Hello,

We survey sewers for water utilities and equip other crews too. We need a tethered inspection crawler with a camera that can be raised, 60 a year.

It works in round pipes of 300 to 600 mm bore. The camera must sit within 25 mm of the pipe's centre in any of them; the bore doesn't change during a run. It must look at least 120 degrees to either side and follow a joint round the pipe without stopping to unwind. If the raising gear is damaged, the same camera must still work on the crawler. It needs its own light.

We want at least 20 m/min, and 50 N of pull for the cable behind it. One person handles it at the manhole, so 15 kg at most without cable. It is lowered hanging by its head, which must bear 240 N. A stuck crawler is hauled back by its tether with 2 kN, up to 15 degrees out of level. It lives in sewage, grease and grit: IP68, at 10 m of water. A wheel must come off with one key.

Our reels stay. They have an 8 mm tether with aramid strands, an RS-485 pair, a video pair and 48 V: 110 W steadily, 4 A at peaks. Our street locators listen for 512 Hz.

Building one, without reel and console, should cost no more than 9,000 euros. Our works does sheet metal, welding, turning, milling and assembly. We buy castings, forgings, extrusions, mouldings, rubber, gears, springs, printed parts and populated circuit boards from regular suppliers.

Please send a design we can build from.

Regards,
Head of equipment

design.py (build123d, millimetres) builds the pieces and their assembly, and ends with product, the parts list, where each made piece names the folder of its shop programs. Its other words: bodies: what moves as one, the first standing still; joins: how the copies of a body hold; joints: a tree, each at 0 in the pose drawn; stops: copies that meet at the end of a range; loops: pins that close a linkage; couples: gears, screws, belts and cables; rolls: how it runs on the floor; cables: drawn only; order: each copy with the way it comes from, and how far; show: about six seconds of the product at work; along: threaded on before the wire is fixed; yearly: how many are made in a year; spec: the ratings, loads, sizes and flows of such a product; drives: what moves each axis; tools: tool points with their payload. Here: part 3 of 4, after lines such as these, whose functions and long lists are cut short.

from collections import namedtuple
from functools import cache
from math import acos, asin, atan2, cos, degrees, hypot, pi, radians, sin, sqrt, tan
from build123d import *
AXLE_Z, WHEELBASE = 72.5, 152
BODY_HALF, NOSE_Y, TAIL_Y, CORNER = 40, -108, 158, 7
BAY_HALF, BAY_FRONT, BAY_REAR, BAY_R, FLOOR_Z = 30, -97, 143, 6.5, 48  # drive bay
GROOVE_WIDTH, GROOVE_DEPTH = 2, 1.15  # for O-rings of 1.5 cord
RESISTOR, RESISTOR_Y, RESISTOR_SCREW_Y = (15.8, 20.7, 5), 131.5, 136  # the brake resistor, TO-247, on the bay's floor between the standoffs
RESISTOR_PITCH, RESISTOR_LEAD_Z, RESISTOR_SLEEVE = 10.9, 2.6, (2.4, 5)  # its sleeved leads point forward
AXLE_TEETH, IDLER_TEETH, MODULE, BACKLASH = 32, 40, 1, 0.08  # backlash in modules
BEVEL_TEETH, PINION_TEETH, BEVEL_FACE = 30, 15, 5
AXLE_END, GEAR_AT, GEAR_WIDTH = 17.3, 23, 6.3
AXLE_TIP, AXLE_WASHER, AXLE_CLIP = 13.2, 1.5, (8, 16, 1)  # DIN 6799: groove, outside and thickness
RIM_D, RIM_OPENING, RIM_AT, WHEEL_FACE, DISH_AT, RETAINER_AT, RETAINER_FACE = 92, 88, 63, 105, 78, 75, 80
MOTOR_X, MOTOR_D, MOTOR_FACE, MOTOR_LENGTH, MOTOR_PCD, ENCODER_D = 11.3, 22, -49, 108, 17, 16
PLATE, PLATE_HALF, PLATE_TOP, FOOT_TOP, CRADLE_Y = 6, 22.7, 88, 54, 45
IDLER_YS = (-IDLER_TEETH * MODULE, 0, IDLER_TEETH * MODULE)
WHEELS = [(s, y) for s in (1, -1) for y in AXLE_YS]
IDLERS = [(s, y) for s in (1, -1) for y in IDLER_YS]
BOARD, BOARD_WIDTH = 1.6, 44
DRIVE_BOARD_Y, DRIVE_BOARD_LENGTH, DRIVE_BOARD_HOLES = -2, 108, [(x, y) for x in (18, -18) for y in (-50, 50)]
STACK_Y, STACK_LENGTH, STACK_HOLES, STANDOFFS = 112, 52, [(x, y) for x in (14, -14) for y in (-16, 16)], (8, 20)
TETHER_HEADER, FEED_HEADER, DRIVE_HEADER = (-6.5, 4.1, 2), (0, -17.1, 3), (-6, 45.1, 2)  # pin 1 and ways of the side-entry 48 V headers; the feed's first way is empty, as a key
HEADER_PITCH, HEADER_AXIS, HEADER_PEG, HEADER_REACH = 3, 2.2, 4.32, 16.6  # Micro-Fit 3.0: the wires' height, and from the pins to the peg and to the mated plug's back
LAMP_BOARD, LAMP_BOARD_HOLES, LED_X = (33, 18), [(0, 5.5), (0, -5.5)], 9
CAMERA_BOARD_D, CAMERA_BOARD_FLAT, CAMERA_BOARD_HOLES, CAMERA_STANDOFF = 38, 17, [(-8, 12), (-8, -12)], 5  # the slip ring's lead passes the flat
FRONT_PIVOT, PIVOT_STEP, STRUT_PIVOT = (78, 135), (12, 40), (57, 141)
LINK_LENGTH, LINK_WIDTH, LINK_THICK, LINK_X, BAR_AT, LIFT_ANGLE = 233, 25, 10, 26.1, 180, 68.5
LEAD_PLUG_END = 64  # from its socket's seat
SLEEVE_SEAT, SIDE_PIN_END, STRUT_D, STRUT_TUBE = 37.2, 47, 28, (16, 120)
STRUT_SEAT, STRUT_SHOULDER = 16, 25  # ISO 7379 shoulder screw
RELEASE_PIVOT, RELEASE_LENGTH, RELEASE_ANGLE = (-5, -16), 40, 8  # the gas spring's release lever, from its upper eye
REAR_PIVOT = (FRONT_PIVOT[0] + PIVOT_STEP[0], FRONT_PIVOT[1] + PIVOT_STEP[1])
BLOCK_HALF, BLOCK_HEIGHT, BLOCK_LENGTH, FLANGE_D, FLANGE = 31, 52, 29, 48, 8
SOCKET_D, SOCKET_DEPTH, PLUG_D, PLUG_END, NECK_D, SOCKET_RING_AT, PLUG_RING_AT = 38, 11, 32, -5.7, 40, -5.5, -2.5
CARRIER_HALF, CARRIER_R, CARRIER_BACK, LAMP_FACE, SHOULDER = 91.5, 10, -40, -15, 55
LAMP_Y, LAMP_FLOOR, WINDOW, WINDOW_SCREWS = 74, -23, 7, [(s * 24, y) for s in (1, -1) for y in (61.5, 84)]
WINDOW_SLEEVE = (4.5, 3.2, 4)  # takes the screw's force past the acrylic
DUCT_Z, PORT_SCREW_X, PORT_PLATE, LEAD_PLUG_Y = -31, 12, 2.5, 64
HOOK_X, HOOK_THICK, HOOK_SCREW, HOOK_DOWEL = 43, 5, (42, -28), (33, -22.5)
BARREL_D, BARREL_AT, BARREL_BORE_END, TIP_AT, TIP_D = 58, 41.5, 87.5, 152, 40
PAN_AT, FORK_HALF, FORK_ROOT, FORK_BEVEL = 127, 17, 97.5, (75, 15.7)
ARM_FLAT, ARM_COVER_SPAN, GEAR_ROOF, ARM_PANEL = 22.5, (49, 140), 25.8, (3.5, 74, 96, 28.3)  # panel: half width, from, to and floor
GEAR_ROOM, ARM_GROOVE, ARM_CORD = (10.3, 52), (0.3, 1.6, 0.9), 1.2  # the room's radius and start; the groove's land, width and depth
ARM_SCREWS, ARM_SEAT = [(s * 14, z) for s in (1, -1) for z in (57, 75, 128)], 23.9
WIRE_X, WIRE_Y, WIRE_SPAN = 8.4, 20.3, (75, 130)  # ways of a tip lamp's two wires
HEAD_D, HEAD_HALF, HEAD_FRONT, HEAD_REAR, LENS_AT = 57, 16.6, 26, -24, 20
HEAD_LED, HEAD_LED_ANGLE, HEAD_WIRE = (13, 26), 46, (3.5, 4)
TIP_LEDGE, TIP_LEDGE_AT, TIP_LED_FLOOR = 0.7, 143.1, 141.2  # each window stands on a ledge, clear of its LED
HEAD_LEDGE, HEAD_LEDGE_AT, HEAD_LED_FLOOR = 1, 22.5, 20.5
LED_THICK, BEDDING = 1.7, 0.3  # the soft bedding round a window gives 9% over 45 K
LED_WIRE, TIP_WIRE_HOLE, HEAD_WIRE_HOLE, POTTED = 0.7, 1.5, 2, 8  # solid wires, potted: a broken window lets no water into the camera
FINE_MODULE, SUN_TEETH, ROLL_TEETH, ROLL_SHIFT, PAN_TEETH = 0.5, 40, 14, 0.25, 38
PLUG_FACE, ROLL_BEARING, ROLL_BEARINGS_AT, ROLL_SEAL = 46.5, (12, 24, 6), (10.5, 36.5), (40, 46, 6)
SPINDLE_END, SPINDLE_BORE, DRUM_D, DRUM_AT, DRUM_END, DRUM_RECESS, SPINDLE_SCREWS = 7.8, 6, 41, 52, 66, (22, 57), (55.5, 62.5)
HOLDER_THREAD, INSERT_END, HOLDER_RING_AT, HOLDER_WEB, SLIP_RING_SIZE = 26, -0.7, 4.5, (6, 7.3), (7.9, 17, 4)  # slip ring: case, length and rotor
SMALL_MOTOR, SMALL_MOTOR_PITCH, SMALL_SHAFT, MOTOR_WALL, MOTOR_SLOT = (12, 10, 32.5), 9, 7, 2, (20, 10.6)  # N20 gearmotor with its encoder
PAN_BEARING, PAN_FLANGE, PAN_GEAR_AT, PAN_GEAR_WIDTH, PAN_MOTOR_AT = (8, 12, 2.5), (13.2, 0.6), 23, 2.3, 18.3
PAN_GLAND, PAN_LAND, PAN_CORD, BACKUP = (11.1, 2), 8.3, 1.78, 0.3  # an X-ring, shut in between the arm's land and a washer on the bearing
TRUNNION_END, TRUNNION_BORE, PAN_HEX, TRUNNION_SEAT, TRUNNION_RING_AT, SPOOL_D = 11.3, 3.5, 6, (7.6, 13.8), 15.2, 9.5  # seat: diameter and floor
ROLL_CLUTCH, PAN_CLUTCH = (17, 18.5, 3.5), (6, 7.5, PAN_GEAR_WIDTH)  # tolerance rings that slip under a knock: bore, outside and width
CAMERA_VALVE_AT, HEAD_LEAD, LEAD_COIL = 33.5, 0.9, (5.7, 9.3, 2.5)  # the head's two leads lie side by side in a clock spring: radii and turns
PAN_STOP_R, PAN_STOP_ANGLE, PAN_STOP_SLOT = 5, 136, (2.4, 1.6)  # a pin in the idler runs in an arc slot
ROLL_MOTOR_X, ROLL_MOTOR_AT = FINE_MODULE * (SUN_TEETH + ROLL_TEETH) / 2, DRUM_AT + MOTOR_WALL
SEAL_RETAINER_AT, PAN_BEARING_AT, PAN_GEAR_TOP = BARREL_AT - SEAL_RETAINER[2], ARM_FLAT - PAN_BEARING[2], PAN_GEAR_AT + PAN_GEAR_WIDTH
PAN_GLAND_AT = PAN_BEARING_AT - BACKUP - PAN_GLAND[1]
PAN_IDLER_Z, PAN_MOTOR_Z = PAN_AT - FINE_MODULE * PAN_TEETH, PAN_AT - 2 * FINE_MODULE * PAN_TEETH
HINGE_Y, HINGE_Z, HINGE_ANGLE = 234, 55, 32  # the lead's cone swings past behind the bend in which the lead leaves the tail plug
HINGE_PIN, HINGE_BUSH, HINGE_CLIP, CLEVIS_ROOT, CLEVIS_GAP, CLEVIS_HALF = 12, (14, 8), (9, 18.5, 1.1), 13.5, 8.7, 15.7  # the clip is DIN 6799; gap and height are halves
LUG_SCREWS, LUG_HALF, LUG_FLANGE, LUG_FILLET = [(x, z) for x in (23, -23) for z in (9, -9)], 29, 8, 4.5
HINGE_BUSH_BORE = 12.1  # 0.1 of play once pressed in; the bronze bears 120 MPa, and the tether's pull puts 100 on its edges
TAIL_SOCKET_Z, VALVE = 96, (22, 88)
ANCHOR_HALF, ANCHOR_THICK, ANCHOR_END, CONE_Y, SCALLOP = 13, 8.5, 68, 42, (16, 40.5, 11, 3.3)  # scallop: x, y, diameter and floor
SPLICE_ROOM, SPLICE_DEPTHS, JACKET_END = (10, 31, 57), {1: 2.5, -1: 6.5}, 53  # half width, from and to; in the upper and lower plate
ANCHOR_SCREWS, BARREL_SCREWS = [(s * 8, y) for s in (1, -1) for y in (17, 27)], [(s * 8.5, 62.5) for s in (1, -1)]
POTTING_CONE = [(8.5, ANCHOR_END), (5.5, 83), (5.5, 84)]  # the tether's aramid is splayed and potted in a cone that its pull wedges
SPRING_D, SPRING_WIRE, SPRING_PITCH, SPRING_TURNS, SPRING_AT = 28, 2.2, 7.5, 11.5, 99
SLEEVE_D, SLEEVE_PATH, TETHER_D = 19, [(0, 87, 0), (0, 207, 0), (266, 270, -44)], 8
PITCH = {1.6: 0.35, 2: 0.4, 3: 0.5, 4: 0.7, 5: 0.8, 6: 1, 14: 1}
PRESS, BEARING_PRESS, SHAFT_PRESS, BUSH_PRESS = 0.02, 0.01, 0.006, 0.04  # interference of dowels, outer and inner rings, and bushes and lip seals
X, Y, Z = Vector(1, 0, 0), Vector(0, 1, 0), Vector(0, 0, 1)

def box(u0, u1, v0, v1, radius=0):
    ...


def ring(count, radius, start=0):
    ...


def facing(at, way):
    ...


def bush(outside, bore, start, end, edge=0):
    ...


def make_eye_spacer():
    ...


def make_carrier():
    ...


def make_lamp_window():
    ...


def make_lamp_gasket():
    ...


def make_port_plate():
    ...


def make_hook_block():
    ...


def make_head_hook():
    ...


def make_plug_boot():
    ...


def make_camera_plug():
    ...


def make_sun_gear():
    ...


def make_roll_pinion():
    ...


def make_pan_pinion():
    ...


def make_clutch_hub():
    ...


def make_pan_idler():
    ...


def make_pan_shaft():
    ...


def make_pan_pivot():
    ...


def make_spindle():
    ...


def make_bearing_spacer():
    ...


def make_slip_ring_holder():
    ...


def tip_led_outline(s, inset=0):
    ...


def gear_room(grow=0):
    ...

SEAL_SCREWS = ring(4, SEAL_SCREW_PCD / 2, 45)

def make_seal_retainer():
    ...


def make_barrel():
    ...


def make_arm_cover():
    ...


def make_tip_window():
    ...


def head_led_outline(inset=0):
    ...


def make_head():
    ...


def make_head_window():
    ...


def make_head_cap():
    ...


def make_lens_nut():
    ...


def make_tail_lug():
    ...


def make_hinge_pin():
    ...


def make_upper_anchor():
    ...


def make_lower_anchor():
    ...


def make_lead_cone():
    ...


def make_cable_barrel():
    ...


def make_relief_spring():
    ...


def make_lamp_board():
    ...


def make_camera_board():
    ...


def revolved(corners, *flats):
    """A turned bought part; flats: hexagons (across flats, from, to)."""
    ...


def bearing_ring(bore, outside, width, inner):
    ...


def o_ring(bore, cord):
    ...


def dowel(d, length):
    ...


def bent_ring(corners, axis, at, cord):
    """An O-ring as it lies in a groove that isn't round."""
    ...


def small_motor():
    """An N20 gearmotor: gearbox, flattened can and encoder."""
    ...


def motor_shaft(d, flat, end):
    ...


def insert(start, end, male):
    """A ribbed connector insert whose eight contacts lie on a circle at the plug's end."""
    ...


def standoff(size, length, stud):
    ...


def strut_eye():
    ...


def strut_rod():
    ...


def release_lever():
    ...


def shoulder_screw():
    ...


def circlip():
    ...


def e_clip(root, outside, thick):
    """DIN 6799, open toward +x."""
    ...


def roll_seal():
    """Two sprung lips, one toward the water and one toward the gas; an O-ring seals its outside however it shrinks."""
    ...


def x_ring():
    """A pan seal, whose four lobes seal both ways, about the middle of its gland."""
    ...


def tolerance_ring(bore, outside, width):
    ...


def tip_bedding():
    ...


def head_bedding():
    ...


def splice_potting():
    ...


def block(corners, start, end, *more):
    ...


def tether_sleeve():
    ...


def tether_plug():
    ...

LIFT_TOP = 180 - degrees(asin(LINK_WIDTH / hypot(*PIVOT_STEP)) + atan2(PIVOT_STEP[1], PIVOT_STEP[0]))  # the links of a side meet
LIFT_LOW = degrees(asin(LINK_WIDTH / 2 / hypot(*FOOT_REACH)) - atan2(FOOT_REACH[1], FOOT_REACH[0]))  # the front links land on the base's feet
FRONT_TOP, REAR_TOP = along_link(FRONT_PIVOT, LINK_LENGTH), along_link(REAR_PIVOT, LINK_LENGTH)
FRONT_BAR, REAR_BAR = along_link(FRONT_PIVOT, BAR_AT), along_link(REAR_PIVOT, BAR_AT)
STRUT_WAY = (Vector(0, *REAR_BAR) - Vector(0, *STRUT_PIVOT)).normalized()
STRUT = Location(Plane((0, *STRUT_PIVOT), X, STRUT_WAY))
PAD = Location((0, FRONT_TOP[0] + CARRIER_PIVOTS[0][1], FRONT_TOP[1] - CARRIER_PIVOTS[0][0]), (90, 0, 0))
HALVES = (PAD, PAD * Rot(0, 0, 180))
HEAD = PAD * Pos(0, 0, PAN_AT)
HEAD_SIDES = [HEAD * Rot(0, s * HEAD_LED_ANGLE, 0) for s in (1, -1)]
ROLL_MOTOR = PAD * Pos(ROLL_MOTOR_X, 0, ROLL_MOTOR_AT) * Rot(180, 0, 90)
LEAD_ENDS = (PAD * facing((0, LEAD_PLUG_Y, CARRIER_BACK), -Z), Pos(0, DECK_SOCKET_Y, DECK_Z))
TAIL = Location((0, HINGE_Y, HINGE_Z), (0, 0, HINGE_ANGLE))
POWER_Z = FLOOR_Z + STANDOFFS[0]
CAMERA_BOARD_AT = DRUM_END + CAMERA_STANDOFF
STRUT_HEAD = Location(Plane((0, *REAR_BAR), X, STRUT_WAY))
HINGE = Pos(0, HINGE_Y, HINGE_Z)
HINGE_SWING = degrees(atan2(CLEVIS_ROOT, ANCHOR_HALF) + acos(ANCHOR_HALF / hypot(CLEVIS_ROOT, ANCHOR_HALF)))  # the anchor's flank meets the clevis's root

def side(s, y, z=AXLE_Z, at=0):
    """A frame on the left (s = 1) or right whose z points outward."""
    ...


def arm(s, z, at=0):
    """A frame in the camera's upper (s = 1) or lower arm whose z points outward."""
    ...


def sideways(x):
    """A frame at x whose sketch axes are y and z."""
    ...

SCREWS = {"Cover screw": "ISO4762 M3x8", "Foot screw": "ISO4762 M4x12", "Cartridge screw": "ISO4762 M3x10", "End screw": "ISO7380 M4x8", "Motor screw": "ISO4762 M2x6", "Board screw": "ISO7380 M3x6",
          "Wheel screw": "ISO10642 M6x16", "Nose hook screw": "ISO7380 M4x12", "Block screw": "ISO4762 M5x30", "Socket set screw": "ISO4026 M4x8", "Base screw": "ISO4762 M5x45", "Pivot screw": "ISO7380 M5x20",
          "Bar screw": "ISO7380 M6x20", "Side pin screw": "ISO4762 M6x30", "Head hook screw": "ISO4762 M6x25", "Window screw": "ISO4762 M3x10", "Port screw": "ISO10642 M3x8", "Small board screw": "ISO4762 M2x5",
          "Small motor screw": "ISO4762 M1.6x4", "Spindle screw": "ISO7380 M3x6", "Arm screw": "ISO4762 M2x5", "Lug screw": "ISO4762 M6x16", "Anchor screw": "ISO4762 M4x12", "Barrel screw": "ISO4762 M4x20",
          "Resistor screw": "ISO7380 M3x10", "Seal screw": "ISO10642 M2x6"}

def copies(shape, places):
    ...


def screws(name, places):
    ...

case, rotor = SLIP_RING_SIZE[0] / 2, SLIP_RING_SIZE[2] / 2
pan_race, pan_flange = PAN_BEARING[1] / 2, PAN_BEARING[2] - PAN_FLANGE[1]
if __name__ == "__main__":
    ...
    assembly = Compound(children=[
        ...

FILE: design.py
        *screws("Side pin screw", [side(s, *REAR_BAR, SIDE_PIN_END) for s in (1, -1)]),  # Side pin screw
        *copies(make_eye_spacer(), [side(s, *REAR_BAR) for s in (1, -1)]),  # Eye spacer
        side(1, *STRUT_PIVOT, STRUT_SEAT) * shoulder_screw(),  # Strut screw
        STRUT * strut_eye(),  # Gas spring eye
        STRUT * revolved([(0, STRUT_TUBE[0]), (STRUT_D / 2, STRUT_TUBE[0], 2), (STRUT_D / 2, STRUT_TUBE[1], 2), (5.04, STRUT_TUBE[1]), (5.04, 30), (0, 30)]),  # Gas spring tube
        STRUT_HEAD * strut_rod(),  # Gas spring rod
        STRUT_HEAD * release_lever(),  # Gas spring lever

        PAD * make_carrier(),  # Carrier
        *copies(make_lamp_window(), HALVES),  # Lamp window
        *copies(make_lamp_gasket(), [h * Pos(0, 0, LAMP_FACE - 1.35) for h in HALVES]),  # Lamp gasket
        *copies(bush(*WINDOW_SLEEVE[:2], 0, WINDOW_SLEEVE[2]), [h * Pos(x, y, LAMP_FACE) for h in HALVES for x, y in WINDOW_SCREWS]),  # Window sleeve
        *screws("Window screw", [h * Pos(x, y, LAMP_FACE + WINDOW_SLEEVE[2]) for h in HALVES for x, y in WINDOW_SCREWS]),  # Window screw
        *copies(make_lamp_board(), [h * Pos(0, LAMP_Y, LAMP_FLOOR) for h in HALVES]),  # Lamp board
        *copies(revolved([(2.8, 0), (3.4, 0), (5.5, 5), (5.5, 6), (0, 6), (0, 3), (2.8, 3)]), [h * Pos(s * LED_X, LAMP_Y, LAMP_FLOOR + BOARD) for h in HALVES for s in (1, -1)]),  # Lamp lens
        *screws("Small board screw", [h * Pos(x, LAMP_Y + y, LAMP_FLOOR + BOARD) for h in HALVES for x, y in LAMP_BOARD_HOLES] + [PAD * Pos(x, y, CAMERA_BOARD_AT + BOARD) for x, y in CAMERA_BOARD_HOLES]),  # Small board screw
        *copies(make_port_plate(), [arm(s, DUCT_Z, CARRIER_HALF) for s in (1, -1)]),  # Port plate
        *copies(o_ring(8, 1.5), [arm(s, DUCT_Z, CARRIER_HALF - GROOVE_DEPTH / 2) for s in (1, -1)]),  # Port ring
        *screws("Port screw", [arm(s, DUCT_Z, CARRIER_HALF + PORT_PLATE - 0.05) * Pos(x, 0) for s in (1, -1) for x in (PORT_SCREW_X, -PORT_SCREW_X)]),  # Port screw
        *copies(make_hook_block(), [PAD * sideways(BLOCK_HALF), PAD * sideways(-HOOK_X)]),  # Hook block
        *copies(make_head_hook(), [PAD * sideways(HOOK_X), PAD * sideways(-HOOK_X - HOOK_THICK)]),  # Head hook
        *copies(dowel(3, 20), [PAD * side(s, *HOOK_DOWEL, BLOCK_HALF - 4) for s in (1, -1)]),  # Hook dowel
        *screws("Head hook screw", [PAD * side(s, *HOOK_SCREW, HOOK_X + HOOK_THICK) for s in (1, -1)]),  # Head hook screw
        *copies(revolved([(0, -5), (7, -5), (7, 14), (6, 14), (6, 24), (0, 24)], (17, 0, 4)), LEAD_ENDS),  # Lead socket
        *copies(revolved([(0, 24), (6, 24), (6, 14), (8.5, 14), (8.5, 34), (7, 36), (7, LEAD_PLUG_END), (0, LEAD_PLUG_END)]), LEAD_ENDS),  # Lead plug
        PAD * make_plug_boot(),  # Plug boot

        PAD * make_camera_plug(),  # Camera plug
        PAD * insert(PLUG_END, INSERT_END, True),  # Plug insert
        PAD * Pos(0, 0, BARREL_AT) * roll_seal(),  # Roll seal
        PAD * Pos(0, 0, BARREL_AT + ROLL_SEAL[2] / 2) * o_ring(43.5, 1.5),  # Roll seal ring
        PAD * Pos(0, 0, SEAL_RETAINER_AT) * make_seal_retainer(),  # Seal retainer
        *screws("Seal screw", [PAD * facing((x, y, SEAL_RETAINER_AT + 0.05), -Z) for x, y in SEAL_SCREWS]),  # Seal screw
        PAD * Pos(0, 0, PLUG_FACE - ROLL_CLUTCH[2]) * tolerance_ring(*ROLL_CLUTCH),  # Roll clutch ring
        PAD * make_sun_gear(),  # Sun gear
        *copies(bearing_ring(*ROLL_BEARING, False), [PAD * Pos(0, 0, z) for z in ROLL_BEARINGS_AT]),  # Roll bearing outer
        *copies(bearing_ring(*ROLL_BEARING, True), [PAD * Pos(0, 0, z) for z in ROLL_BEARINGS_AT]),  # Roll bearing inner
        PAD * make_bearing_spacer(),  # Bearing spacer
        PAD * make_slip_ring_holder(),  # Slip ring holder
        PAD * Pos(0, 0, HOLDER_RING_AT) * o_ring(21.5, 1.5),  # Holder ring
        PAD * Pos(0, 0, SPINDLE_END) * revolved([(rotor + 0.05, 0), (case, 0), (case, SLIP_RING_SIZE[1], -0.3), (0, SLIP_RING_SIZE[1]), (0, 8.1), (rotor + 0.05, 8.1)]),  # Slip ring case
        PAD * revolved(box(0, rotor, HOLDER_WEB[0] - 0.5, SPINDLE_END + 8)),  # Slip ring rotor
        PAD * make_spindle(),  # Spindle
        PAD * Pos(0, 0, ROLL_BEARINGS_AT[0] - 1.05) * circlip(),  # Spindle clip
        *screws("Spindle screw", [arm(s, z, ARM_FLAT) for s in (1, -1) for z in SPINDLE_SCREWS]),  # Spindle screw
        *copies(small_motor(), [ROLL_MOTOR, arm(1, PAN_MOTOR_Z, PAN_MOTOR_AT)]),  # Camera gearmotor
        *copies(motor_shaft(3, 1.5, SMALL_SHAFT), [ROLL_MOTOR * Rot(0, 0, 90 - 180 / ROLL_TEETH), arm(1, PAN_MOTOR_Z, PAN_MOTOR_AT)]),  # Camera motor shaft
        *screws("Small motor screw", [m * Pos(x, y, MOTOR_WALL) for m in (ROLL_MOTOR, arm(1, PAN_MOTOR_Z, PAN_MOTOR_AT)) for x, y in ring(2, SMALL_MOTOR_PITCH / 2)]),  # Small motor screw
        PAD * Pos(ROLL_MOTOR_X, 0) * Rot(0, 0, 180 / ROLL_TEETH) * make_roll_pinion(),  # Roll pinion
        *copies(standoff(2, CAMERA_STANDOFF, 4), [PAD * Pos(x, y, DRUM_END) for x, y in CAMERA_BOARD_HOLES]),  # Camera standoff
        PAD * Pos(0, 0, CAMERA_BOARD_AT) * make_camera_board(),  # Camera board
        PAD * make_barrel(),  # Barrel
        *copies(make_arm_cover(), HALVES),  # Arm cover
        *copies(bent_ring(gear_room(ARM_GROOVE[0] + ARM_GROOVE[1] / 2), "y", ARM_FLAT - ARM_GROOVE[2] / 2, ARM_CORD), HALVES),  # Arm gasket
        *copies(revolved(box(0, SPOOL_D / 2, PAN_GEAR_TOP + 0.05, GEAR_ROOF)), [arm(s, PAN_AT) for s in (1, -1)]),  # Thrust pad
        *screws("Arm screw", [arm(s, z, ARM_SEAT) * Pos(x, 0) for s in (1, -1) for x, z in ARM_SCREWS]),  # Arm screw
        *copies(bush(TIP_WIRE_HOLE, LED_WIRE, TIP_LED_FLOOR - POTTED, TIP_LED_FLOOR), [h * Pos(s * WIRE_X, WIRE_Y) for h in HALVES for s in (1, -1)]),  # Tip potting
        *copies(block(tip_led_outline(1, TIP_LEDGE + 0.3), TIP_LED_FLOOR, TIP_LED_FLOOR + LED_THICK), HALVES),  # Tip LED
        *copies(make_tip_window(), HALVES),  # Tip window
        *copies(tip_bedding(), HALVES),  # Tip bedding
        *copies(revolved([(4.85, 0), (pan_race, 0, -0.2), (pan_race, pan_flange), (PAN_FLANGE[0] / 2, pan_flange), (PAN_FLANGE[0] / 2, PAN_BEARING[2]), (4.85, PAN_BEARING[2])]), [arm(s, PAN_AT, PAN_BEARING_AT) for s in (1, -1)]),  # Pan bearing outer
        *copies(bearing_ring(*PAN_BEARING, True), [arm(s, PAN_AT, PAN_BEARING_AT) for s in (1, -1)]),  # Pan bearing inner
        arm(1, PAN_AT) * make_pan_shaft(),  # Pan shaft
        arm(-1, PAN_AT) * make_pan_pivot(),  # Pan pivot
        arm(1, PAN_IDLER_Z, PAN_GEAR_AT + PAN_GEAR_WIDTH - 6) * dowel(3, 6),  # Pan idler pin
        arm(1, PAN_IDLER_Z, PAN_GEAR_AT + PAN_GEAR_WIDTH - 4) * Pos(PAN_STOP_R, 0) * dowel(2, 4),  # Pan stop pin
        arm(1, PAN_IDLER_Z) * Rot(0, 0, 180 / PAN_TEETH) * make_pan_idler(),  # Pan idler
        arm(1, PAN_MOTOR_Z) * make_clutch_hub(),  # Clutch hub
        arm(1, PAN_MOTOR_Z, PAN_GEAR_AT) * tolerance_ring(*PAN_CLUTCH),  # Pan clutch ring
        arm(1, PAN_MOTOR_Z) * make_pan_pinion(),  # Pan pinion
        HEAD * make_head(),  # Head
        *copies(x_ring(), [arm(s, PAN_AT, PAN_GLAND_AT + PAN_GLAND[1] / 2) for s in (1, -1)]),  # Pan seal
        *copies(bush(PAN_BEARING[1] - 0.1, PAN_BEARING[0] + 0.2, PAN_BEARING_AT - BACKUP, PAN_BEARING_AT), [arm(s, PAN_AT) for s in (1, -1)]),  # Backup washer
        *copies(o_ring(6, 1), [arm(s, PAN_AT, TRUNNION_RING_AT) for s in (1, -1)]),  # Trunnion ring
        HEAD * block(box(-7.5, 7.5, -7.5, 7.5, 1), HEAD_REAR + 5.9, 15, box(0, 6.45, 14, 18.5)),  # Camera module
        HEAD * make_head_cap(),  # Head cap
        HEAD * Pos(0, 0, HEAD_REAR + GROOVE_DEPTH / 2) * o_ring(24, 1.5),  # Cap ring
        HEAD * Pos(0, 0, LENS_AT - 0.4) * o_ring(16, 1),  # Lens ring
        HEAD * revolved(box(0, 9, LENS_AT, LENS_AT + 2)),  # Lens window
        HEAD * make_lens_nut(),  # Lens nut
        *copies(bush(HEAD_WIRE_HOLE, LED_WIRE, HEAD_LED_FLOOR - POTTED, HEAD_LED_FLOOR), [h * Pos(s * HEAD_WIRE[0], t * HEAD_WIRE[1]) for s, h in zip((1, -1), HEAD_SIDES) for t in (1, -1)]),  # Head potting
        *copies(block(head_led_outline(HEAD_LEDGE + 0.5), HEAD_LED_FLOOR, HEAD_LED_FLOOR + LED_THICK), HEAD_SIDES),  # Head LED
        *copies(make_head_window(), HEAD_SIDES),  # Head window
        *copies(head_bedding(), HEAD_SIDES),  # Head bedding

        HINGE * make_tail_lug(),  # Tail lug
        *screws("Lug screw", [facing((x, TAIL_Y + LUG_FLANGE, HINGE_Z + z), Y) for x, z in LUG_SCREWS]),  # Lug screw
        *copies(bush(HINGE_BUSH[0] + BUSH_PRESS, HINGE_BUSH_BORE, -HINGE_BUSH[1] / 2, HINGE_BUSH[1] / 2, 0.2), [TAIL * Pos(0, 0, s * (ANCHOR_THICK - HINGE_BUSH[1] / 2)) for s in (1, -1)]),  # Hinge bush
        HINGE * make_hinge_pin(),  # Hinge pin
        HINGE * Pos(0, 0, -CLEVIS_HALF - 0.05 - HINGE_CLIP[2]) * e_clip(*HINGE_CLIP),  # Hinge clip
        TAIL * make_upper_anchor(),  # Upper anchor
        TAIL * make_lower_anchor(),  # Lower anchor
        *screws("Anchor screw", [TAIL * Pos(x, y, ANCHOR_THICK - 4.3) for x, y in ANCHOR_SCREWS]),  # Anchor screw
        TAIL * Pos(0, CONE_Y) * make_lead_cone(),  # Lead cone
        TAIL * Pos(0, CONE_Y) * revolved([(3.8, 3), (5.15, 3), (5.15, 25), (7.5, 25), (7.5, 28, 1), (3.8, 28)]),  # Lead grommet
        TAIL * make_cable_barrel(),  # Cable barrel
        TAIL * Rot(-90, 0, 0) * revolved([(TETHER_D / 2, ANCHOR_END), *POTTING_CONE, (TETHER_D / 2, POTTING_CONE[-1][1])]),  # Tether potting
        TAIL * splice_potting(),  # Splice potting
        *screws("Barrel screw", [TAIL * facing((x, y, -13), -Z) for x, y in BARREL_SCREWS]),  # Barrel screw
        TAIL * Location((0, SPRING_AT + SPRING_WIRE / 2, 0), (-90, 0, 0)) * make_relief_spring(),  # Relief spring
        TAIL * tether_sleeve(),  # Tether sleeve
        facing((0, TAIL_Y, TAIL_SOCKET_Z), Y) * revolved([(0, -6.5), (7, -6.5), (7, 0), (8, 0), (8, 24), (0, 24)], (19, 0, 6)),  # Tail socket
        facing((0, TAIL_Y, TAIL_SOCKET_Z), Y) * tether_plug(),  # Tether plug
    ])


# ======== The product

ALU, STAINLESS, GEAR_STEEL, BRASS = "aluminium 6061-T6", "stainless steel 304", "case-hardening steel 16MnCr5", "brass C360"
MADE = {(ALU, "anodised aluminium"): ["Body", "Cover", "Rim", "Saddle", "Clamp", "Blank plug", "Lift base", "Link", "Carrier", "Port plate", "Hook block", "Camera plug", "Barrel", "Arm cover", "Head", "Head cap",
                                      "Hub", "Wheel retainer", "Upper anchor", "Lower anchor", "Lead cone", "Cable barrel", "Tail lug", "Seal retainer"],
        (ALU, "aluminium"): ["Bulkhead", "Cradle", "Axle spacer", "Bearing spacer", "Slip ring holder"], (ALU, "dark grey anodised aluminium"): ["Lens nut"],
        (STAINLESS, "stainless steel"): ["Nose hook", "Hook shim", "Cartridge", "Axle", "Idler pin", "Idler shim", "End washer", "Socket", "Pivot sleeve", "Cross bar", "Side pin", "Head hook",
                                         "Hinge pin", "Clutch hub", "Relief spring"],
        ("stainless steel 420", "stainless steel"): ["Seal track", "Pan shaft", "Pan pivot"],
        (GEAR_STEEL, "steel"): ["Axle gear", "Idler gear"], ("alloy steel 42CrMo4", "blackened steel"): ["Spindle"], (BRASS, "brass"): ["Sun gear", "Roll pinion", "Pan pinion", "Pan idler"],
        ("rubber NBR", "black rubber"): ["Tyre", "Lamp gasket"], ("acrylic", "clear"): ["Lamp window"], ("PC", "white plastic"): ["Tip window", "Head window"],
        ("acetal (POM)", "black plastic"): ["Eye spacer"], ("PA12", "white plastic"): ["Plug boot"],
        ("FR4", "green"): ["Drive board", "Power board", "Control board", "Camera board"], ("FR4", "white"): ["Lamp board"]}


def thread(male, d, start, end, pitch=None, at=(0, 0)):
    return {"male": male, "d": d, "pitch": pitch or PITCH[d], "from": [*at, start], "to": [*at, end]}


def bought(name, finish=None, material=None, grams=None, **more):
    return {key: value for key, value in dict(bought=name, finish=finish, material=material, grams=grams, **more).items() if value}


def seal(name):
    return bought(name, "black rubber", "rubber NBR")


DRIVE_UNIT = "brushless DC motor 22 mm, 36 V 40 W, with 44:1 gearhead, Hall sensors and encoder"
CAMERA_UNIT = "DC motor N20, 12 V 2 W, with 1000:1 metal gearhead and magnetic encoder"
GAS_SPRING = "rigidly locking stainless gas spring 10/28, 180 N, holds 7000 N of pull and 1000 N of push, stroke 60, with eyes and cranked release lever"
SLIP_RING = "capsule slip ring 7.9 mm, 8 ways 1 A"
BOUGHT = {
    **{name: bought(size, "stainless steel") for name, size in SCREWS.items()},
    **{name: bought("ORING " + size) for name, size in {"Cartridge ring": "31.5x1.5", "Idler ring": "7.5x1.5", "Hub ring": "64x5", "Socket ring": "35.5x1.5", "Plug ring": "29.5x1.5", "Roll seal ring": "43.5x1.5", "Port ring": "8x1.5",
                                                         "Track ring": "10x1", "Holder ring": "21.5x1.5", "Trunnion ring": "6x1", "Cap ring": "24x1.5", "Lens ring": "16x1"}.items()},
    **{name: bought("ISO2338 " + size, "stainless steel") for name, size in {"Wheel dowel": "5x12", "Hook dowel": "3x20", "Pan idler pin": "3x6", "Pan stop pin": "2x4", "Guide pin": "2x10"}.items()},
    **{f"{name} bearing {part}": bought("BEARING " + size) for name, size in {"Axle": "6001", "Idler": "6800", "Pinion": "6801", "Roll": "6901"}.items() for part in ("outer", "inner")},
    **{f"Pan bearing {part}": bought("flanged miniature ball bearing MF128, 8 x 12 x 2.5", "steel", "bearing steel 100Cr6") for part in ("outer", "inner")},
    "Axle clip": bought(f"DIN6799 {AXLE_CLIP[0]}"), "Hinge clip": bought(f"DIN6799 {HINGE_CLIP[0]}", "stainless steel"), "Axle washer": bought("shim washer DIN 988 10 x 16 x 1.5", "steel", "steel C45"),
    "Roll seal": bought("double-acting PTFE rotary seal 40 x 46 x 6, two lips with light springs, grooved for an O-ring, 5 bar", "dark grey plastic", "PTFE"),
    "Pan seal": seal("X-ring 8.2 x 1.78 NBR, double-acting, for rotary shafts"), "Backup washer": bought("PTFE back-up washer 8.2 x 11.9 x 0.3", "white plastic", "PTFE"),
    **{f"{where} potting": bought("epoxy potting compound", "black plastic", "resin") for where in ("Tether", "Tip", "Head")},
    **{f"{where} bedding": bought("flexible polyurethane glazing sealant, for immersion", "white plastic", "TPU") for where in ("Tip", "Head")},
    "Roll clutch ring": bought("tolerance ring 17 x 18.5 x 3.5, slips at 0.7 N m", "steel", "stainless spring steel 301"), "Pan clutch ring": bought("tolerance ring 6 x 7.5 x 2.3, slips at 0.25 N m", "steel", "stainless spring steel 301"),
    "Thrust pad": bought("self-adhesive polyamide sliding pad 9.5 x 0.45", "white plastic", "PA6"), "Window sleeve": bought("spacer sleeve 3.2 x 4.5 x 4", "stainless steel", STAINLESS),
    "Brake resistor": bought("thick-film power resistor 47 ohm 100 W, TO-247, with sleeved leads and plug", "black plastic", "PBT-GF30", 4), "Splice potting": bought("polyurethane cable-jointing resin", "black plastic", "resin"),
    "Strut screw": bought("shoulder screw ISO 7379, 8 x 25, M6", "stainless steel", STAINLESS, threads=[thread(True, 6, -STRUT_SHOULDER, -STRUT_SHOULDER - 11)]),
    "Heat pad": bought("self-adhesive thermal gap pad 32 x 8 x 3.5, 3 W/m K", "grey rubber", "silicone"),
    "Cover ring": seal("O-ring 180 x 1.5 NBR"), "Arm gasket": seal("O-ring 63 x 1.2 NBR"), "Shaft seal": seal("pressure-rated radial shaft seal 16 x 24 x 5 NBR, 5 bar"),
    "Lead grommet": seal("sleeve grommet 7.6 x 10 x 22 NBR, for 8 mm cable"),
    "Key": bought("parallel key DIN 6885 B 3 x 3 x 12", "steel", "steel C45"),
    "Spindle clip": bought("circlip DIN 471 12 x 1", "steel", "spring steel", flexible=True),
    "Bevel wheel": bought("bevel gear, module 1, 30 teeth, case-hardened, keyed", "steel", GEAR_STEEL), "Bevel pinion": bought("bevel pinion, module 1, 15 teeth, case-hardened, D bore", "steel", GEAR_STEEL),
    "Drive gearmotor": bought(DRIVE_UNIT, "steel", "steel C45", 245, threads=[thread(False, 2, 0, -5, at=p) for p in ring(3, MOTOR_PCD / 2, 90)]), "Drive shaft": bought(DRIVE_UNIT, "steel", "steel C45", 5),
    "Camera gearmotor": bought(CAMERA_UNIT, "steel", "steel C45", 11, threads=[thread(False, 1.6, 0, -3, at=p) for p in ring(2, SMALL_MOTOR_PITCH / 2)]), "Camera motor shaft": bought(CAMERA_UNIT, "steel", "steel C45", 1),
    "Locating coil": bought("potted ferrite sonde coil 512 Hz, 12 V 0.5 W", "black plastic", "resin", 20),
    **{name: bought(f"hexagon standoff M{size} x {length}, male and female", "brass", BRASS, threads=[thread(True, size, 0, -stud), thread(False, size, length, max(length - 7, 1))])
       for name, size, length, stud in (("Short standoff", 3, STANDOFFS[0], 6), ("Long standoff", 3, STANDOFFS[1], 6), ("Camera standoff", 2, CAMERA_STANDOFF, 4))},
    "Fill valve": bought("gas fill valve M5 with cap and sealing ring", "stainless steel", STAINLESS, 4, threads=[thread(True, 5, 0, -6)]),
    "Socket insert": bought("connector insert, 8 sockets, with key rib, 3 A", "black plastic", "PBT-GF30", 4), "Plug insert": bought("connector insert, 8 pins, with key rib, 3 A", "black plastic", "PBT-GF30", 4),
    "Lead socket": bought("underwater bulkhead socket M14, 8 poles, keyed, 24 V 3 A, with O-ring and leads", "black plastic", "PA6-GF30", 10, threads=[thread(True, 14, 0, -5), thread(True, 12, 14, 24, 1)]),
    "Lead plug": bought("underwater cable plug, 8 poles, keyed, 24 V 3 A, with locking sleeve M12 x 1", "light grey plastic", "PA6-GF30", 20, threads=[thread(False, 12, 14, 24, 1)]),
    "Tail socket": bought("underwater bulkhead socket M14, 8 poles, 48 V 5 A, with O-ring", "stainless steel", STAINLESS, 40, threads=[thread(True, 14, 0, -6.5), thread(True, 16, 12, 24, 1)]),
    "Tether plug": bought("underwater cable plug, 8 poles, 48 V 5 A, with locking sleeve M16 x 1", "#33373f plastic", "acetal (POM)", 45, threads=[thread(False, 16, 12, 24, 1)]),
    "Pivot bush": bought("flanged acetal bush 8 x 10 x 11, for use under water", "dark grey plastic", "acetal (POM)"), "Hinge bush": bought("tin-plated CuSn8 bronze bush 12 x 14 x 8", "tin", "phosphor bronze"),
    "Gas spring eye": bought(GAS_SPRING, "aluminium", ALU, 12), "Gas spring tube": bought(GAS_SPRING, "#0a0a0c paint", STAINLESS, 170), "Gas spring rod": bought(GAS_SPRING, "chrome", STAINLESS, 80),
    "Gas spring lever": bought(GAS_SPRING, "stainless steel", STAINLESS, 10),
    "Lamp lens": bought("LED lens 11 mm, 30 degrees", "clear", "acrylic", 0.5),
    "Tip LED": bought("COB LED bar 12 V 0.5 W, 18 x 3.6", "white plastic", ALU, 0.5), "Head LED": bought("COB LED panel 12 V 1 W, 23 x 10", "white plastic", ALU, 1.5),
    "Slip ring case": bought(SLIP_RING, "black plastic", "PA6", 2), "Slip ring rotor": bought(SLIP_RING, "black plastic", "PA6", 1),
    "Camera module": bought("colour camera module with autofocus and serial control, 12 V 1.5 W", "black plastic", "ABS", 18), "Lens window": bought("sapphire window 18 x 2", "clear", "glass", 2),
    "Tether sleeve": bought("polyurethane hose 11 x 19", "#c9aea6 plastic", "TPU", 90),
}
CUT_THREADS = {"Head": [thread(False, 24, HEAD_REAR + GROOVE_DEPTH, HEAD_REAR + 6, 1), thread(False, 20, HEAD_FRONT, LENS_AT + 3.5, 0.5)], "Head cap": [thread(True, 24, HEAD_REAR + 1.6, HEAD_REAR + 5.8, 1)],
               "Lens nut": [thread(True, 20, LENS_AT + 2, HEAD_FRONT, 0.5)], "Lead cone": [thread(True, 14, 3, ANCHOR_THICK - 1.6)], "Upper anchor": [thread(False, 14, ANCHOR_THICK, SPLICE_DEPTHS[1], at=(0, CONE_Y))],
               "Camera plug": [thread(False, HOLDER_THREAD, PLUG_END, INSERT_END, 1)], "Slip ring holder": [thread(True, HOLDER_THREAD, INSERT_END - 0.3, PLUG_END, 1)]}
PIECES = {name: {"folder": name.lower().replace(" ", "_"), "material": material, "finish": finish, **({"threads": CUT_THREADS[name]} if name in CUT_THREADS else {})} for (material, finish), names in MADE.items() for name in names}


def n(*items):
    """Names of copies: n("Link", 1, 2, "Carrier") is Link-1, Link-2 and Carrier-1."""
    names = []
    for item, following in zip(items, (*items[1:], "")):
        if isinstance(item, str):
            piece = item
            names += [f"{piece}-1"] * isinstance(following, str)
        else:
            names += [f"{piece}-{k}" for k in (item if isinstance(item, range) else [item])]
    return names


def nth(k, each):
    """The numbers of the k-th set of so many copies."""
    return range(each * (k - 1) + 1, each * k + 1)


def world(place, *point):
    return list((place * Pos(*point)).position)


def hinge(name, on, moves, at, axis, **more):
    return {"name": name, "type": "hinge", "on": on, "moves": moves, "at": list(at), "axis": list(axis), **more}


def put(names, way=None, travel=30):
    names = [names] if isinstance(names, str) else names
    return {"put": names, **({"path": way} if isinstance(way, list) else {"from": list(way), "travel": travel} if way else {})}


def poured(*items):
    return {"put": n(*items), "in_place": "poured"}


def group(name, *steps):
    return {"group": name, "steps": list(steps)}

def cable(d, finish, *runs):
    """runs: (body, frame, points), one after the other."""
    points = [(body, (place * Pos(*p)).position) for body, place, some in runs for p in some]
    way = lambda k: (points[min(k + 1, len(points) - 1)][1] - points[k][1]).normalized() if k == 0 else (points[k][1] - points[k - 1][1]).normalized()
    return {"d": d, "finish": finish, "through": [[body, list(p), list((way(k) + way(min(k + 1, len(points) - 1))).normalized())] for k, (body, p) in enumerate(points)]}


def bend(x, y, z, start, end, radius=7):
    """Points of a wire's quarter turn about (y, z), between two angles from +y toward +z."""
    return [(x, y + radius * cos(radians(a)), z + radius * sin(radians(a))) for a in (start, (start + end) / 2, end)]


def pin_x(header, pole, way=1):
    """Plus and minus lie on a header's last two ways."""
    x, _, ways = header
    return x + way * HEADER_PITCH * (ways - 1 - (pole > 0))


SIDES = {1: "left", -1: "right"}
WHEEL_NAMES = [f"{SIDES[s]} {'front' if y < 0 else 'rear'} wheel" for s, y in WHEELS]
IDLER_NAMES = [f"{SIDES[s]} idler {IDLER_YS.index(y) + 1}" for s, y in IDLERS]
BODIES = {
    "frame": n("Body"),
    **{name: n("Axle", k, "Axle bearing inner", nth(k, 2), "Key", k, "Axle gear", k, "Bevel wheel" if k % 2 else "Axle spacer", (k + 1) // 2, "Axle washer", k, "Axle clip", k, "Hub", k, "Hub ring", k,
               "Seal track", k, "Track ring", k, "Wheel dowel", nth(k, 2), "Rim", k, "Tyre", k, "Wheel retainer", k, "Wheel screw", k) for k, name in enumerate(WHEEL_NAMES, 1)},
    **{name: n("Idler gear", k, "Idler bearing outer", k) for k, name in enumerate(IDLER_NAMES, 1)},
    **{f"{name} pinion": n("Drive shaft", k, "Bevel pinion", k, "Pinion bearing inner", k) for k, name in enumerate(SIDES.values(), 1)},
    "front links": n("Link", 1, 2, "Pivot bush", 1, 2, 5, 6, "Cross bar", 1, "Bar screw", 1, 2),
    "rear links": n("Link", 3, 4, "Pivot bush", 3, 4, 7, 8, "Cross bar", 2, "Side pin", 1, 2, "Side pin screw", 1, 2, "Eye spacer", 1, 2),
    "strut": n("Gas spring eye", "Gas spring tube"), "strut rod": n("Gas spring rod"), "release lever": n("Gas spring lever"),
    "carrier": n("Carrier", "Pivot sleeve", 5, 6, 7, 8, "Pivot screw", 5, 6, 7, 8, "Socket", 2, "Socket ring", 2, "Socket insert", 2, "Guide pin", 2, "Socket set screw", 2, "Saddle", 2, "Clamp", 2, "Block screw", nth(2, 4), "Plug ring", 2,
                 "Lamp window", 1, 2, "Lamp gasket", 1, 2, "Window sleeve", nth(1, 8), "Window screw", nth(1, 8), "Lamp board", 1, 2, "Lamp lens", nth(1, 4), "Small board screw", nth(1, 4), "Port plate", 1, 2, "Port ring", 1, 2, "Port screw", nth(1, 4),
                 "Hook block", 1, 2, "Head hook", 1, 2, "Hook dowel", 1, 2, "Head hook screw", 1, 2, "Lead socket", "Lead plug", "Plug boot", "Camera plug", "Plug insert", "Roll clutch ring", "Sun gear", "Roll bearing outer", 1, 2,
                 "Bearing spacer", "Slip ring holder", "Holder ring", "Slip ring rotor", "Fill valve", 2),
    "camera": n("Barrel", "Spindle", "Spindle clip", "Spindle screw", nth(1, 4), "Roll bearing inner", 1, 2, "Roll seal", "Roll seal ring", "Seal retainer", "Seal screw", nth(1, 4), "Slip ring case",
                "Camera gearmotor", 1, 2, "Small motor screw", nth(1, 4), "Camera standoff", 1, 2, "Camera board", "Small board screw", 5, 6, "Arm cover", 1, 2, "Arm gasket", 1, 2, "Arm screw", nth(1, 12),
                "Tip potting", nth(1, 4), "Tip LED", 1, 2, "Tip window", 1, 2, "Tip bedding", 1, 2, "Pan bearing outer", 1, 2, "Pan seal", 1, 2, "Backup washer", 1, 2, "Thrust pad", 1, 2, "Pan idler pin"),
    "head": n("Head", "Pan shaft", "Pan pivot", "Pan bearing inner", 1, 2, "Trunnion ring", 1, 2, "Camera module", "Head cap", "Cap ring", "Lens ring", "Lens window", "Lens nut",
              "Head potting", nth(1, 4), "Head LED", 1, 2, "Head window", 1, 2, "Head bedding", 1, 2),
    "roll pinion": n("Roll pinion", "Camera motor shaft", 1), "pan pinion": n("Pan pinion", "Pan clutch ring", "Clutch hub", "Camera motor shaft", 2), "pan idler": n("Pan idler", "Pan stop pin"),
    "cable end": n("Upper anchor", "Lower anchor", "Hinge bush", 1, 2, "Splice potting", "Anchor screw", nth(1, 4), "Lead cone", "Lead grommet", "Cable barrel", "Tether potting", "Barrel screw", 1, 2, "Relief spring", "Tether sleeve"),
}
JOINS = [
    *[n(*pair) + ["press"] for k in nth(1, 4) for j in nth(k, 2) for pair in (("Axle bearing inner", j, "Axle", k), ("Shaft seal", j, "Cartridge", k), ("Wheel dowel", j, "Hub", k))],
    *[n("Tyre", k, "Rim", k) + ["overmould"] for k in nth(1, 4)],
    *[n(*pair) + ["press"] for k in nth(1, 6) for pair in (("Idler bearing outer", k, "Idler gear", k), ("Idler pin", k, "Body"))],
    *[n("Pivot bush", k, "Link", (k - 1) % 4 + 1) + ["press"] for k in nth(1, 8)],
    *[n(a, k, b, k) + [how] for k in (1, 2) for a, b, how in (("Bevel pinion", "Drive shaft", "glue"), ("Pinion bearing inner", "Bevel pinion", "press"), ("Socket insert", "Socket", "glue"), ("Hook dowel", "Hook block", "press"),
                                                            ("Thrust pad", "Arm cover", "glue"), ("Guide pin", "Socket", "press"), ("Tip window", "Tip bedding", "glue"), ("Head window", "Head bedding", "glue"))],
    *[n(a, k, b) + [how] for k in (1, 2) for a, b, how in (("Roll bearing outer", "Camera plug", "press"), ("Pan bearing outer", "Barrel", "press"), ("Tip LED", "Barrel", "glue"),
                                                         ("Tip bedding", "Barrel", "glue"), ("Head LED", "Head", "glue"), ("Head bedding", "Head", "glue"))],
    *[n(a, k, b) + ["glue"] for k in nth(1, 4) for a, b in (("Tip potting", "Barrel"), ("Head potting", "Head"))],
    *[n("Lamp lens", k, "Lamp board", (k + 1) // 2) + ["glue"] for k in nth(1, 4)],
    *[n(*pair) + ["press"] for pair in (("Pan stop pin", "Pan idler"), ("Roll clutch ring", "Camera plug"), ("Roll clutch ring", "Sun gear"), ("Pan clutch ring", "Clutch hub"), ("Pan clutch ring", "Pan pinion"), ("Pan idler pin", "Barrel"),
                                        ("Roll seal", "Barrel"), ("Hinge bush", 1, "Upper anchor"), ("Hinge bush", 2, "Lower anchor"), ("Lead grommet", "Lead cone"))],
    *[n(*pair) + ["glue"] for pair in (("Locating coil", "Body"), ("Heat pad", "Body"), ("Tether potting", "Cable barrel"), ("Splice potting", "Lower anchor"), ("Splice potting", "Upper anchor"), ("Plug insert", "Slip ring holder"),
                                       ("Slip ring rotor", "Slip ring holder"), ("Slip ring case", "Spindle"), ("Camera module", "Head"), ("Plug boot", "Lead plug"), ("Relief spring", "Cable barrel"), ("Tether sleeve", "Cable barrel"),
                                       ("Roll pinion", "Camera motor shaft", 1), ("Clutch hub", "Camera motor shaft", 2))],
    *[n("Wheel screw", k, "Axle", k) + ["glue"] for k in nth(1, 4)],  # removable threadlocker, which the other screws in metal have too, except at the acrylic windows
    n("Clamp", 1, "Blank plug") + ["clamp"], n("Clamp", 2, "Camera plug") + ["clamp"],
]
# The lift is set by hand while the release lever is down; let go, the gas spring locks. On its arm of 38 to 47 mm, 240 N at the hooks pull it with 1470 N at most, and the head pushes it with 170 N.
LIFT_RANGE = [LIFT_ANGLE - LIFT_TOP, LIFT_ANGLE - LIFT_LOW]  # positive lowers the camera
JOINTS = [
    *[hinge(name, "frame", name, (s * WHEEL_FACE, y, AXLE_Z), X) for name, (s, y) in zip(WHEEL_NAMES, WHEELS)],
    *[hinge(name, "frame", name, (s * GEAR_AT, y, AXLE_Z), X) for name, (s, y) in zip(IDLER_NAMES, IDLERS)],
    *[hinge(f"{name} pinion", "frame", f"{name} pinion", (s * MOTOR_X, MOTOR_FACE, AXLE_Z), Y) for s, name in SIDES.items()],
    hinge("lift", "frame", "front links", (0, *FRONT_PIVOT), X, range=LIFT_RANGE, after={"lift release": RELEASE_ANGLE}, holds_by=n("Gas spring tube", "Gas spring rod")),
    hinge("rear links", "frame", "rear links", (0, *REAR_PIVOT), X), hinge("carrier", "front links", "carrier", (0, *FRONT_TOP), X), hinge("strut", "frame", "strut", (0, *STRUT_PIVOT), X),
    {"name": "strut rod", "type": "slide", "on": "strut", "moves": "strut rod", "at": [0, *REAR_BAR], "axis": list(STRUT_WAY)},
    hinge("lift release", "strut rod", "release lever", world(STRUT_HEAD, 0, *RELEASE_PIVOT), -X, range=[0, RELEASE_ANGLE], holds_by=n("Gas spring lever", "Gas spring rod")),
    hinge("camera roll", "carrier", "camera", world(PAD, 0, 0, BARREL_AT), -Y), hinge("roll pinion", "camera", "roll pinion", ROLL_MOTOR.position, -Y),
    hinge("pan", "camera", "head", HEAD.position, Z, range=[-135, 135]),  # the controller's range; the stop pin meets 3 degrees further
    hinge("pan idler", "camera", "pan idler", world(PAD, 0, PAN_GEAR_AT, PAN_IDLER_Z), Z),
    hinge("pan pinion", "camera", "pan pinion", world(PAD, 0, PAN_GEAR_AT, PAN_MOTOR_Z), Z),
    hinge("cable hinge", "frame", "cable end", TAIL.position, Z, range=[-HINGE_SWING - HINGE_ANGLE, HINGE_SWING - HINGE_ANGLE], holds_by="load"),
]
COUPLES = [
    *[{"follows": follows, "drive": drive, "ratio": ratio, "between": between} for k, name in enumerate(SIDES.values()) for follows, drive, ratio, between in (
        (f"{name} pinion", f"{name} front wheel", (2 * k - 1) * BEVEL_TEETH / PINION_TEETH, n("Bevel pinion", k + 1, "Bevel wheel", k + 1)),
        (f"{name} idler 1", f"{name} front wheel", -AXLE_TEETH / IDLER_TEETH, n("Idler gear", 3 * k + 1, "Axle gear", 2 * k + 1)),
        (f"{name} idler 2", f"{name} idler 1", -1, n("Idler gear", 3 * k + 2, 3 * k + 1)), (f"{name} idler 3", f"{name} idler 2", -1, n("Idler gear", 3 * k + 3, 3 * k + 2)),
        (f"{name} rear wheel", f"{name} idler 3", -IDLER_TEETH / AXLE_TEETH, n("Axle gear", 2 * k + 2, "Idler gear", 3 * k + 3)))],
    {"follows": "roll pinion", "drive": "camera roll", "ratio": SUN_TEETH / ROLL_TEETH, "between": n("Roll pinion", "Sun gear")},
    {"follows": "pan idler", "drive": "pan", "ratio": -1, "between": n("Pan idler", "Pan shaft")}, {"follows": "pan pinion", "drive": "pan idler", "ratio": -1, "between": n("Pan pinion", "Pan idler")},
]
# Wheels: 50 mN m at 5800 rpm and 1.1 A, through 44:1 and 2:1 at 68%, is 3 N m at 66 rpm, or 30 m/min; the bridges' limit of 2.2 A is 6 N m.
# Camera: each gearmotor gives 0.17 N m at 27 rpm, and 0.24 N m at its current limit. The PTFE lips press 0.7 N/mm under 1 bar, with a friction of 0.1, or 0.15 from rest.
# Roll has 40:14 at 95% against the two lips' 0.35 N m, 0.53 from rest; pan has 1:1 at 92% against the greased X-rings' 0.03 N m, 0.09 from rest.
DRIVES = [*[{"joint": f"{name} front wheel", "by": n("Drive gearmotor", k, "Drive shaft", k), "rated": 3, "peak": 6, "speed": 395} for k, name in enumerate(SIDES.values(), 1)],
          {"joint": "camera roll", "by": n("Camera gearmotor", 1, "Camera motor shaft", 1), "rated": 0.46, "peak": 0.65, "speed": 55},
          {"joint": "pan", "by": n("Camera gearmotor", 2, "Camera motor shaft", 2), "rated": 0.15, "peak": 0.22, "speed": 85}]


def lifted_in(s, sideways):
    """The way of a piece that is lowered into the bay and then pushed outward."""
    return [[-s * sideways, 0, 0], [0, 0, 80]]


def idler_steps(k, s):
    return [group(f"idler {k}", put(n("Idler gear", k)), put(n("Idler bearing outer", k, "Idler bearing inner", k), X * s), put(n("Idler pin", k), X * -s), put(n("Idler shim", k), X * s)),
            put(f"@idler {k}", lifted_in(s, 18)), put(n("Idler ring", k), X * s), put(n("End washer", k), X * s), put(n("End screw", k), X * s)]


def axle_steps(k, s):
    out, (first, second) = X * s, nth(k, 2)
    return [group(f"axle {k}", put(n("Axle", k)), put(n("Axle bearing outer", first, "Axle bearing inner", first), -out), put(n("Axle bearing outer", second, "Axle bearing inner", second), out, 40), put(n("Key", k), Z * -s, 10),
                  put(n("Track ring", k), out)),
            group(f"cartridge {k}", put(n("Cartridge", k)), put(n("Shaft seal", first), out), put(n("Shaft seal", second), out), put(f"@axle {k}", -out, 60), put(n("Seal track", k), out), put(n("Cartridge ring", k), -out)),
            put(f"@cartridge {k}", out, 40), put(n("Cartridge screw", nth(k, 4)), out, 45), put(n("Axle gear", k), lifted_in(s, 19)),
            put(n("Bevel wheel" if k % 2 else "Axle spacer", (k + 1) // 2), lifted_in(s, 11)), put(n("Axle washer", k), lifted_in(s, 5)), put(n("Axle clip", k), Z, 50)]


def socket_steps(k):
    return [group(f"socket {k}", put(n("Socket", k)), put(n("Guide pin", k), -Y), put(n("Socket insert", k), Y), put(n("Socket ring", k), Y)), put(f"@socket {k}", -Y), put(n("Saddle", k), -Y), put(n("Block screw", 4 * k - 3, 4 * k - 2), -Y, 40)]


def clamp_steps(k):
    return [put(n("Socket set screw", k), Z), put(n("Clamp", k), Z, 45), put(n("Block screw", 4 * k - 1, 4 * k), Z, 40)]


def link_steps(k, s):
    return [group(f"link {k}", put(n("Link", k)), put(n("Pivot bush", k, k + 4), X * -s)), put(f"@link {k}", X * s, 20), put(n("Pivot sleeve", k), X * s, 20), put(n("Pivot screw", k), X * s, 25)]


def wheel_steps(k, s):
    return [group(f"hub {k}", put(n("Hub", k)), put(n("Wheel dowel", nth(k, 2)), X * s), put(n("Hub ring", k), X * s)), put(f"@hub {k}", X * s, 40),
            group(f"wheel {k}", put(n("Rim", k)), put(n("Tyre", k), X * s, 50)), put(f"@wheel {k}", X * s, 40), put(n("Wheel retainer", k), X * s, 40), put(n("Wheel screw", k), X * s, 50)]


BACK = Plane(TAIL).y_dir
ORDER = [
    put(n("Body")), put(n("Locating coil"), -Z), *[step for k, (s, y) in enumerate(IDLERS, 1) for step in idler_steps(k, s)], *[step for k, (s, y) in enumerate(WHEELS, 1) for step in axle_steps(k, s)],
    group("motors", put(n("Bulkhead")), *[put(n("Drive gearmotor", k, "Drive shaft", k), Y) for k in (1, 2)], put(n("Motor screw", nth(1, 6)), -Y, 45),
          *[step for k in (1, 2) for step in (group(f"pinion {k}", put(n("Bevel pinion", k)), put(n("Pinion bearing outer", k, "Pinion bearing inner", k), Y)), put(f"@pinion {k}", -Y, 35))], put(n("Cradle"), Y)),
    put("@motors", [[0, 6, 0], [0, 0, 80]]), put(n("Foot screw", nth(1, 4)), Z, 80),
    put(n("Brake resistor"), Z, 80), put(n("Resistor screw"), Z, 80), put(n("Short standoff", nth(1, 4), "Heat pad"), Z, 80), put(n("Power board"), Z, 70), put(n("Long standoff", nth(1, 4)), Z, 70),
    put(n("Tail socket"), Y), put(n("Drive board"), Z, 50), put(n("Control board"), Z, 50), put(n("Board screw", nth(1, 8)), Z, 50),
    *socket_steps(1), group("blank", put(n("Blank plug")), put(n("Plug ring"), Y)), put("@blank", -Y, 45), *clamp_steps(1),
    put(n("Tail lug"), Y), put(n("Lug screw", nth(1, 4)), Y, 60), put(n("Fill valve"), Y),
    # The deck socket's leads are plugged into the control board while their loop lets the cover stand 100 above the hull.
    group("cover", put(n("Cover")), put(n("Lead socket", 2), Z), put(n("Cover ring"), -Z)), put("@cover", Z), put(n("Cover screw", nth(1, 8)), Z),
    *[put(n(*what), X * s) for k, s in enumerate(SIDES, 1) for what in (("Hook shim", k), ("Nose hook", k), ("Nose hook screw", nth(k, 2)))],
    put(n("Lead plug", 2), Z), put(n("Lift base"), Z, 75), put(n("Base screw", nth(1, 4)), Z, 90),
    put(n("Gas spring eye", "Gas spring tube", "Gas spring rod", "Gas spring lever"), STRUT_WAY, 70), put(n("Strut screw"), X, 50), put(n("Cross bar", 2), X, 50), put(n("Eye spacer", 1), X), put(n("Eye spacer", 2), -X),
    # The lead socket's wires are drawn through the open ducts and soldered to the lamp boards and, with a loop of slack, to the camera's socket; then the carrier is shut.
    group("carrier", put(n("Carrier")), put(n("Lead socket"), Y, 45), put(n("Lamp board", 1, 2), -Y), put(n("Small board screw", nth(1, 4)), -Y), *socket_steps(2), put(n("Lamp lens", nth(1, 4)), -Y),
          put(n("Lamp gasket", 1, 2), -Y), put(n("Lamp window", 1, 2), -Y), put(n("Window sleeve", nth(1, 8)), -Y), put(n("Window screw", nth(1, 8)), -Y),
          *[put(n(*what), Z * s) for k, s in enumerate(SIDES, 1) for what in (("Port ring", k), ("Port plate", k), ("Port screw", nth(k, 2)))]),
    *link_steps(2, -1), *link_steps(4, -1), put("@carrier", X, 60), put(n("Pivot sleeve", 6, 8), -X), put(n("Pivot screw", 6, 8), -X), put(n("Cross bar", 1), X, 60),
    *link_steps(1, 1), *link_steps(3, 1), put(n("Pivot sleeve", 5, 7), X), put(n("Pivot screw", 5, 7), X), put(n("Lead plug"), Y), put(n("Plug boot"), Y),
    *[step for k, s in enumerate(SIDES, 1) for step in (put(n("Bar screw", k, "Side pin", k), X * s), put(n("Side pin screw", k), X * s, 40), group(f"hook block {k}", put(n("Hook block", k)), put(n("Hook dowel", k), X * s)),
                                                        put(f"@hook block {k}", X * s), put(n("Head hook", k), X * s), put(n("Head hook screw", k), X * s, 40))],
    group("spindle", put(n("Spindle")), put(n("Camera gearmotor", "Camera motor shaft"), -Y), put(n("Small motor screw", 1, 2), Y, 45), put(n("Roll pinion"), Y, 40), put(n("Camera standoff", 1, 2), -Y),
          put(n("Camera board"), -Y), put(n("Small board screw", 5, 6), -Y)),
    group("slip ring", put(n("Slip ring holder")), put(n("Slip ring case", "Slip ring rotor"), -Y), put(n("Plug insert"), Y), put(n("Holder ring"), -Y)),
    group("head", put(n("Head")), put(n("Lens ring"), -Y), put(n("Lens window"), -Y), put(n("Lens nut"), -Y), put(n("Camera module"), Y, 50), put(n("Cap ring"), Y), put(n("Head cap"), Y),
          poured("Head potting", nth(1, 4)), *[put(n(what, k), Plane(place).z_dir) for k, place in enumerate(HEAD_SIDES, 1) for what in ("Head LED", "Head window")], poured("Head bedding", 1, 2)),
    group("idler", put(n("Pan idler")), put(n("Pan stop pin"), Z)),
    group("clutch", put(n("Clutch hub")), put(n("Pan clutch ring"), Z), put(n("Pan pinion"), Z)),
    *[group(f"trunnion {k}", put(n(name)), put(n("Trunnion ring", k), Z * -s)) for k, (name, s) in enumerate((("Pan shaft", 1), ("Pan pivot", -1)), 1)],
    *[group(f"arm cover {k}", put(n("Arm cover", k)), put(n("Thrust pad", k), Z * -s)) for k, s in enumerate(SIDES, 1)],
    # The head goes into the fork without its leads. Before the pan gears are in, it is turned a quarter, and the leads are threaded through the pivot and plugged in under the cap.
    group("fork", put(n("Barrel")), *[put(n(*what), Z * s) for k, s in enumerate(SIDES, 1) for what in (("Pan seal", k), ("Backup washer", k), ("Pan bearing outer", k, "Pan bearing inner", k))], put(n("Camera gearmotor", 2, "Camera motor shaft", 2), -Z, 60),
          put(n("Small motor screw", 3, 4, "Pan idler pin"), Z), put("@head", -Y, 60), put("@trunnion 1", Z), put("@trunnion 2", -Z), put("@idler", Z), put("@clutch", Z),
          poured("Tip potting", nth(1, 4)), put(n("Tip LED", 1, 2), -Y), put(n("Tip window", 1, 2), -Y), poured("Tip bedding", 1, 2)),
    group("roll seal", put(n("Roll seal")), put(n("Roll seal ring"), -Y)),
    # Retainer and seal wait on the plug's neck while the barrel goes over the drum; a tube over the neck then presses both home, and the valve goes in last.
    group("camera", put(n("Camera plug")), put(n("Roll clutch ring"), -Y), put(n("Sun gear"), -Y), put(n("Roll bearing outer", 2, "Roll bearing inner", 2), Y, 60), put(n("Bearing spacer"), Y, 55),
          put(n("Roll bearing outer", "Roll bearing inner"), Y, 45), put(n("Seal retainer"), -Y), put("@roll seal", -Y), put("@spindle", -Y, 50), put(n("Spindle clip"), Y, 40), put("@slip ring", Y, 40), put("@fork", -Y, 55),
          *[put(n("Spindle screw", nth(k, 2)), Z * s) for k, s in enumerate(SIDES, 1)], put(n("Seal screw", nth(1, 4)), Y, 60), put(n("Plug ring", 2), Y), put(n("Fill valve", 2), -Z),
          *[put(what, Z * s) for k, s in enumerate(SIDES, 1) for what in (n("Arm gasket", k), f"@arm cover {k}", n("Arm screw", nth(k, 6)))]),
    put("@camera", -Y, 45), *clamp_steps(2), *[step for k, (s, y) in enumerate(WHEELS, 1) for step in wheel_steps(k, s)],
    group("upper anchor", put(n("Upper anchor")), put(n("Hinge bush", 1), -Z)), group("lower anchor", put(n("Lower anchor")), put(n("Hinge bush", 2), Z)), group("cone", put(n("Lead cone")), put(n("Lead grommet"), Z)),
    # The splices are laid in the open lower anchor; the resin is poured through the cone's hole.
    group("cable end", put(n("Cable barrel")), put(n("Relief spring"), BACK), put(n("Tether sleeve"), BACK, 115), poured("Tether potting"), put("@lower anchor", -BACK),
          put("@upper anchor", [list(BACK * -13), list(Z * 30)]), put(n("Anchor screw", nth(1, 4)), Z), put(n("Barrel screw", 1, 2), -Z), poured("Splice potting"), put("@cone", Z)),
    put("@cable end", BACK, 40), put(n("Hinge pin"), Z, 40), put(n("Hinge clip"), -X), put(n("Tether plug"), Y),
]

# Supply: the tether brings 48 V, 4 A, an RS-485 pair and a video pair; the stop button on the console cuts its 48 V, and the controller's watchdog stops the bridges.
# 48 V, 4 A: tether, orange lead, tail socket (5 A), 5 A fuse on the power board, and on to the drive board, which takes 3.4 A with both motors at their peak and full speed; its three plugs go in from the side.
# Its two bridges (100 V, limited to 2.2 A each by their shunts) feed the 36 V gearmotors by the black leads; Hall sensors and encoders return by the grey ones.
# Braking and towing: above 54 V the power board's chopper, which the motors' own voltage keeps alive, puts up to 60 W into the brake resistor on the hull.
# 12 V, 2 A: power board to the control board. One high-side switch there, limited to 1 A, feeds the nose socket and, by the blue lead, the raised one; a second, of 0.6 A, feeds both lamp boards, and a 0.25 A fuse the locating coil.
# With both at their limit the converter gives 1.7 A of its 4.5, so that drives, console link and coil outlive a short in camera or lamps.
# 3.3 V, 0.1 A: stepped down from 12 V, of which the drive board makes its own for its gate drivers, on the control, drive and camera boards, for their controllers, the encoders, and the gravity and pressure sensors of hull and camera.
# Camera, 12 V, 0.9 A at most: socket, slip ring (1 A), camera board; a 0.5 A fuse feeds the head, its two bridges feed the roll and pan gearmotors, its switch the four LEDs. Gravity gives the roll angle, the stop pin the pan's.
# Head: two leads of three fine PTFE cores (12 V, ground and the LEDs' return; video, its return and focus) through the lower trunnion; their clock spring gives 370 degrees.
# Video: the control board's balanced driver sends it up the tether's pair through capacitors.
# The tether's cores are spliced to the orange lead in the anchor's room, and potted. The blue lead has a plug at each end, for the sockets in cover and carrier.
ORANGE, HERE, POLES = "#f26a1b plastic", Location(), ((1, "red plastic"), (-1, "black plastic"))
COIL_Y, COIL_STEPS = -(ARM_FLAT + GEAR_ROOF) / 2, round(8 * LEAD_COIL[2])
CLOCK_SPRING = [(r * cos(k * pi / 4), COIL_Y, PAN_AT + r * sin(k * pi / 4)) for k in range(COIL_STEPS + 1) for r in [LEAD_COIL[1] - (LEAD_COIL[1] - LEAD_COIL[0]) * k / COIL_STEPS]]
LOW_WIRES, HIGH_WIRES, RISER_Y = POWER_Z + BOARD + HEADER_AXIS, PLATE_TOP + BOARD + HEADER_AXIS, BAY_REAR - 2.5
FEED_Y, DRIVE_FEED_Y = STACK_Y + FEED_HEADER[1] - HEADER_REACH, DRIVE_BOARD_Y + DRIVE_HEADER[1] + HEADER_REACH  # the backs of the two plugs between the boards
SLEEVE_END, LEAD_Z = RESISTOR_Y - RESISTOR[1] / 2 - RESISTOR_SLEEVE[1], FLOOR_Z + RESISTOR_LEAD_Z
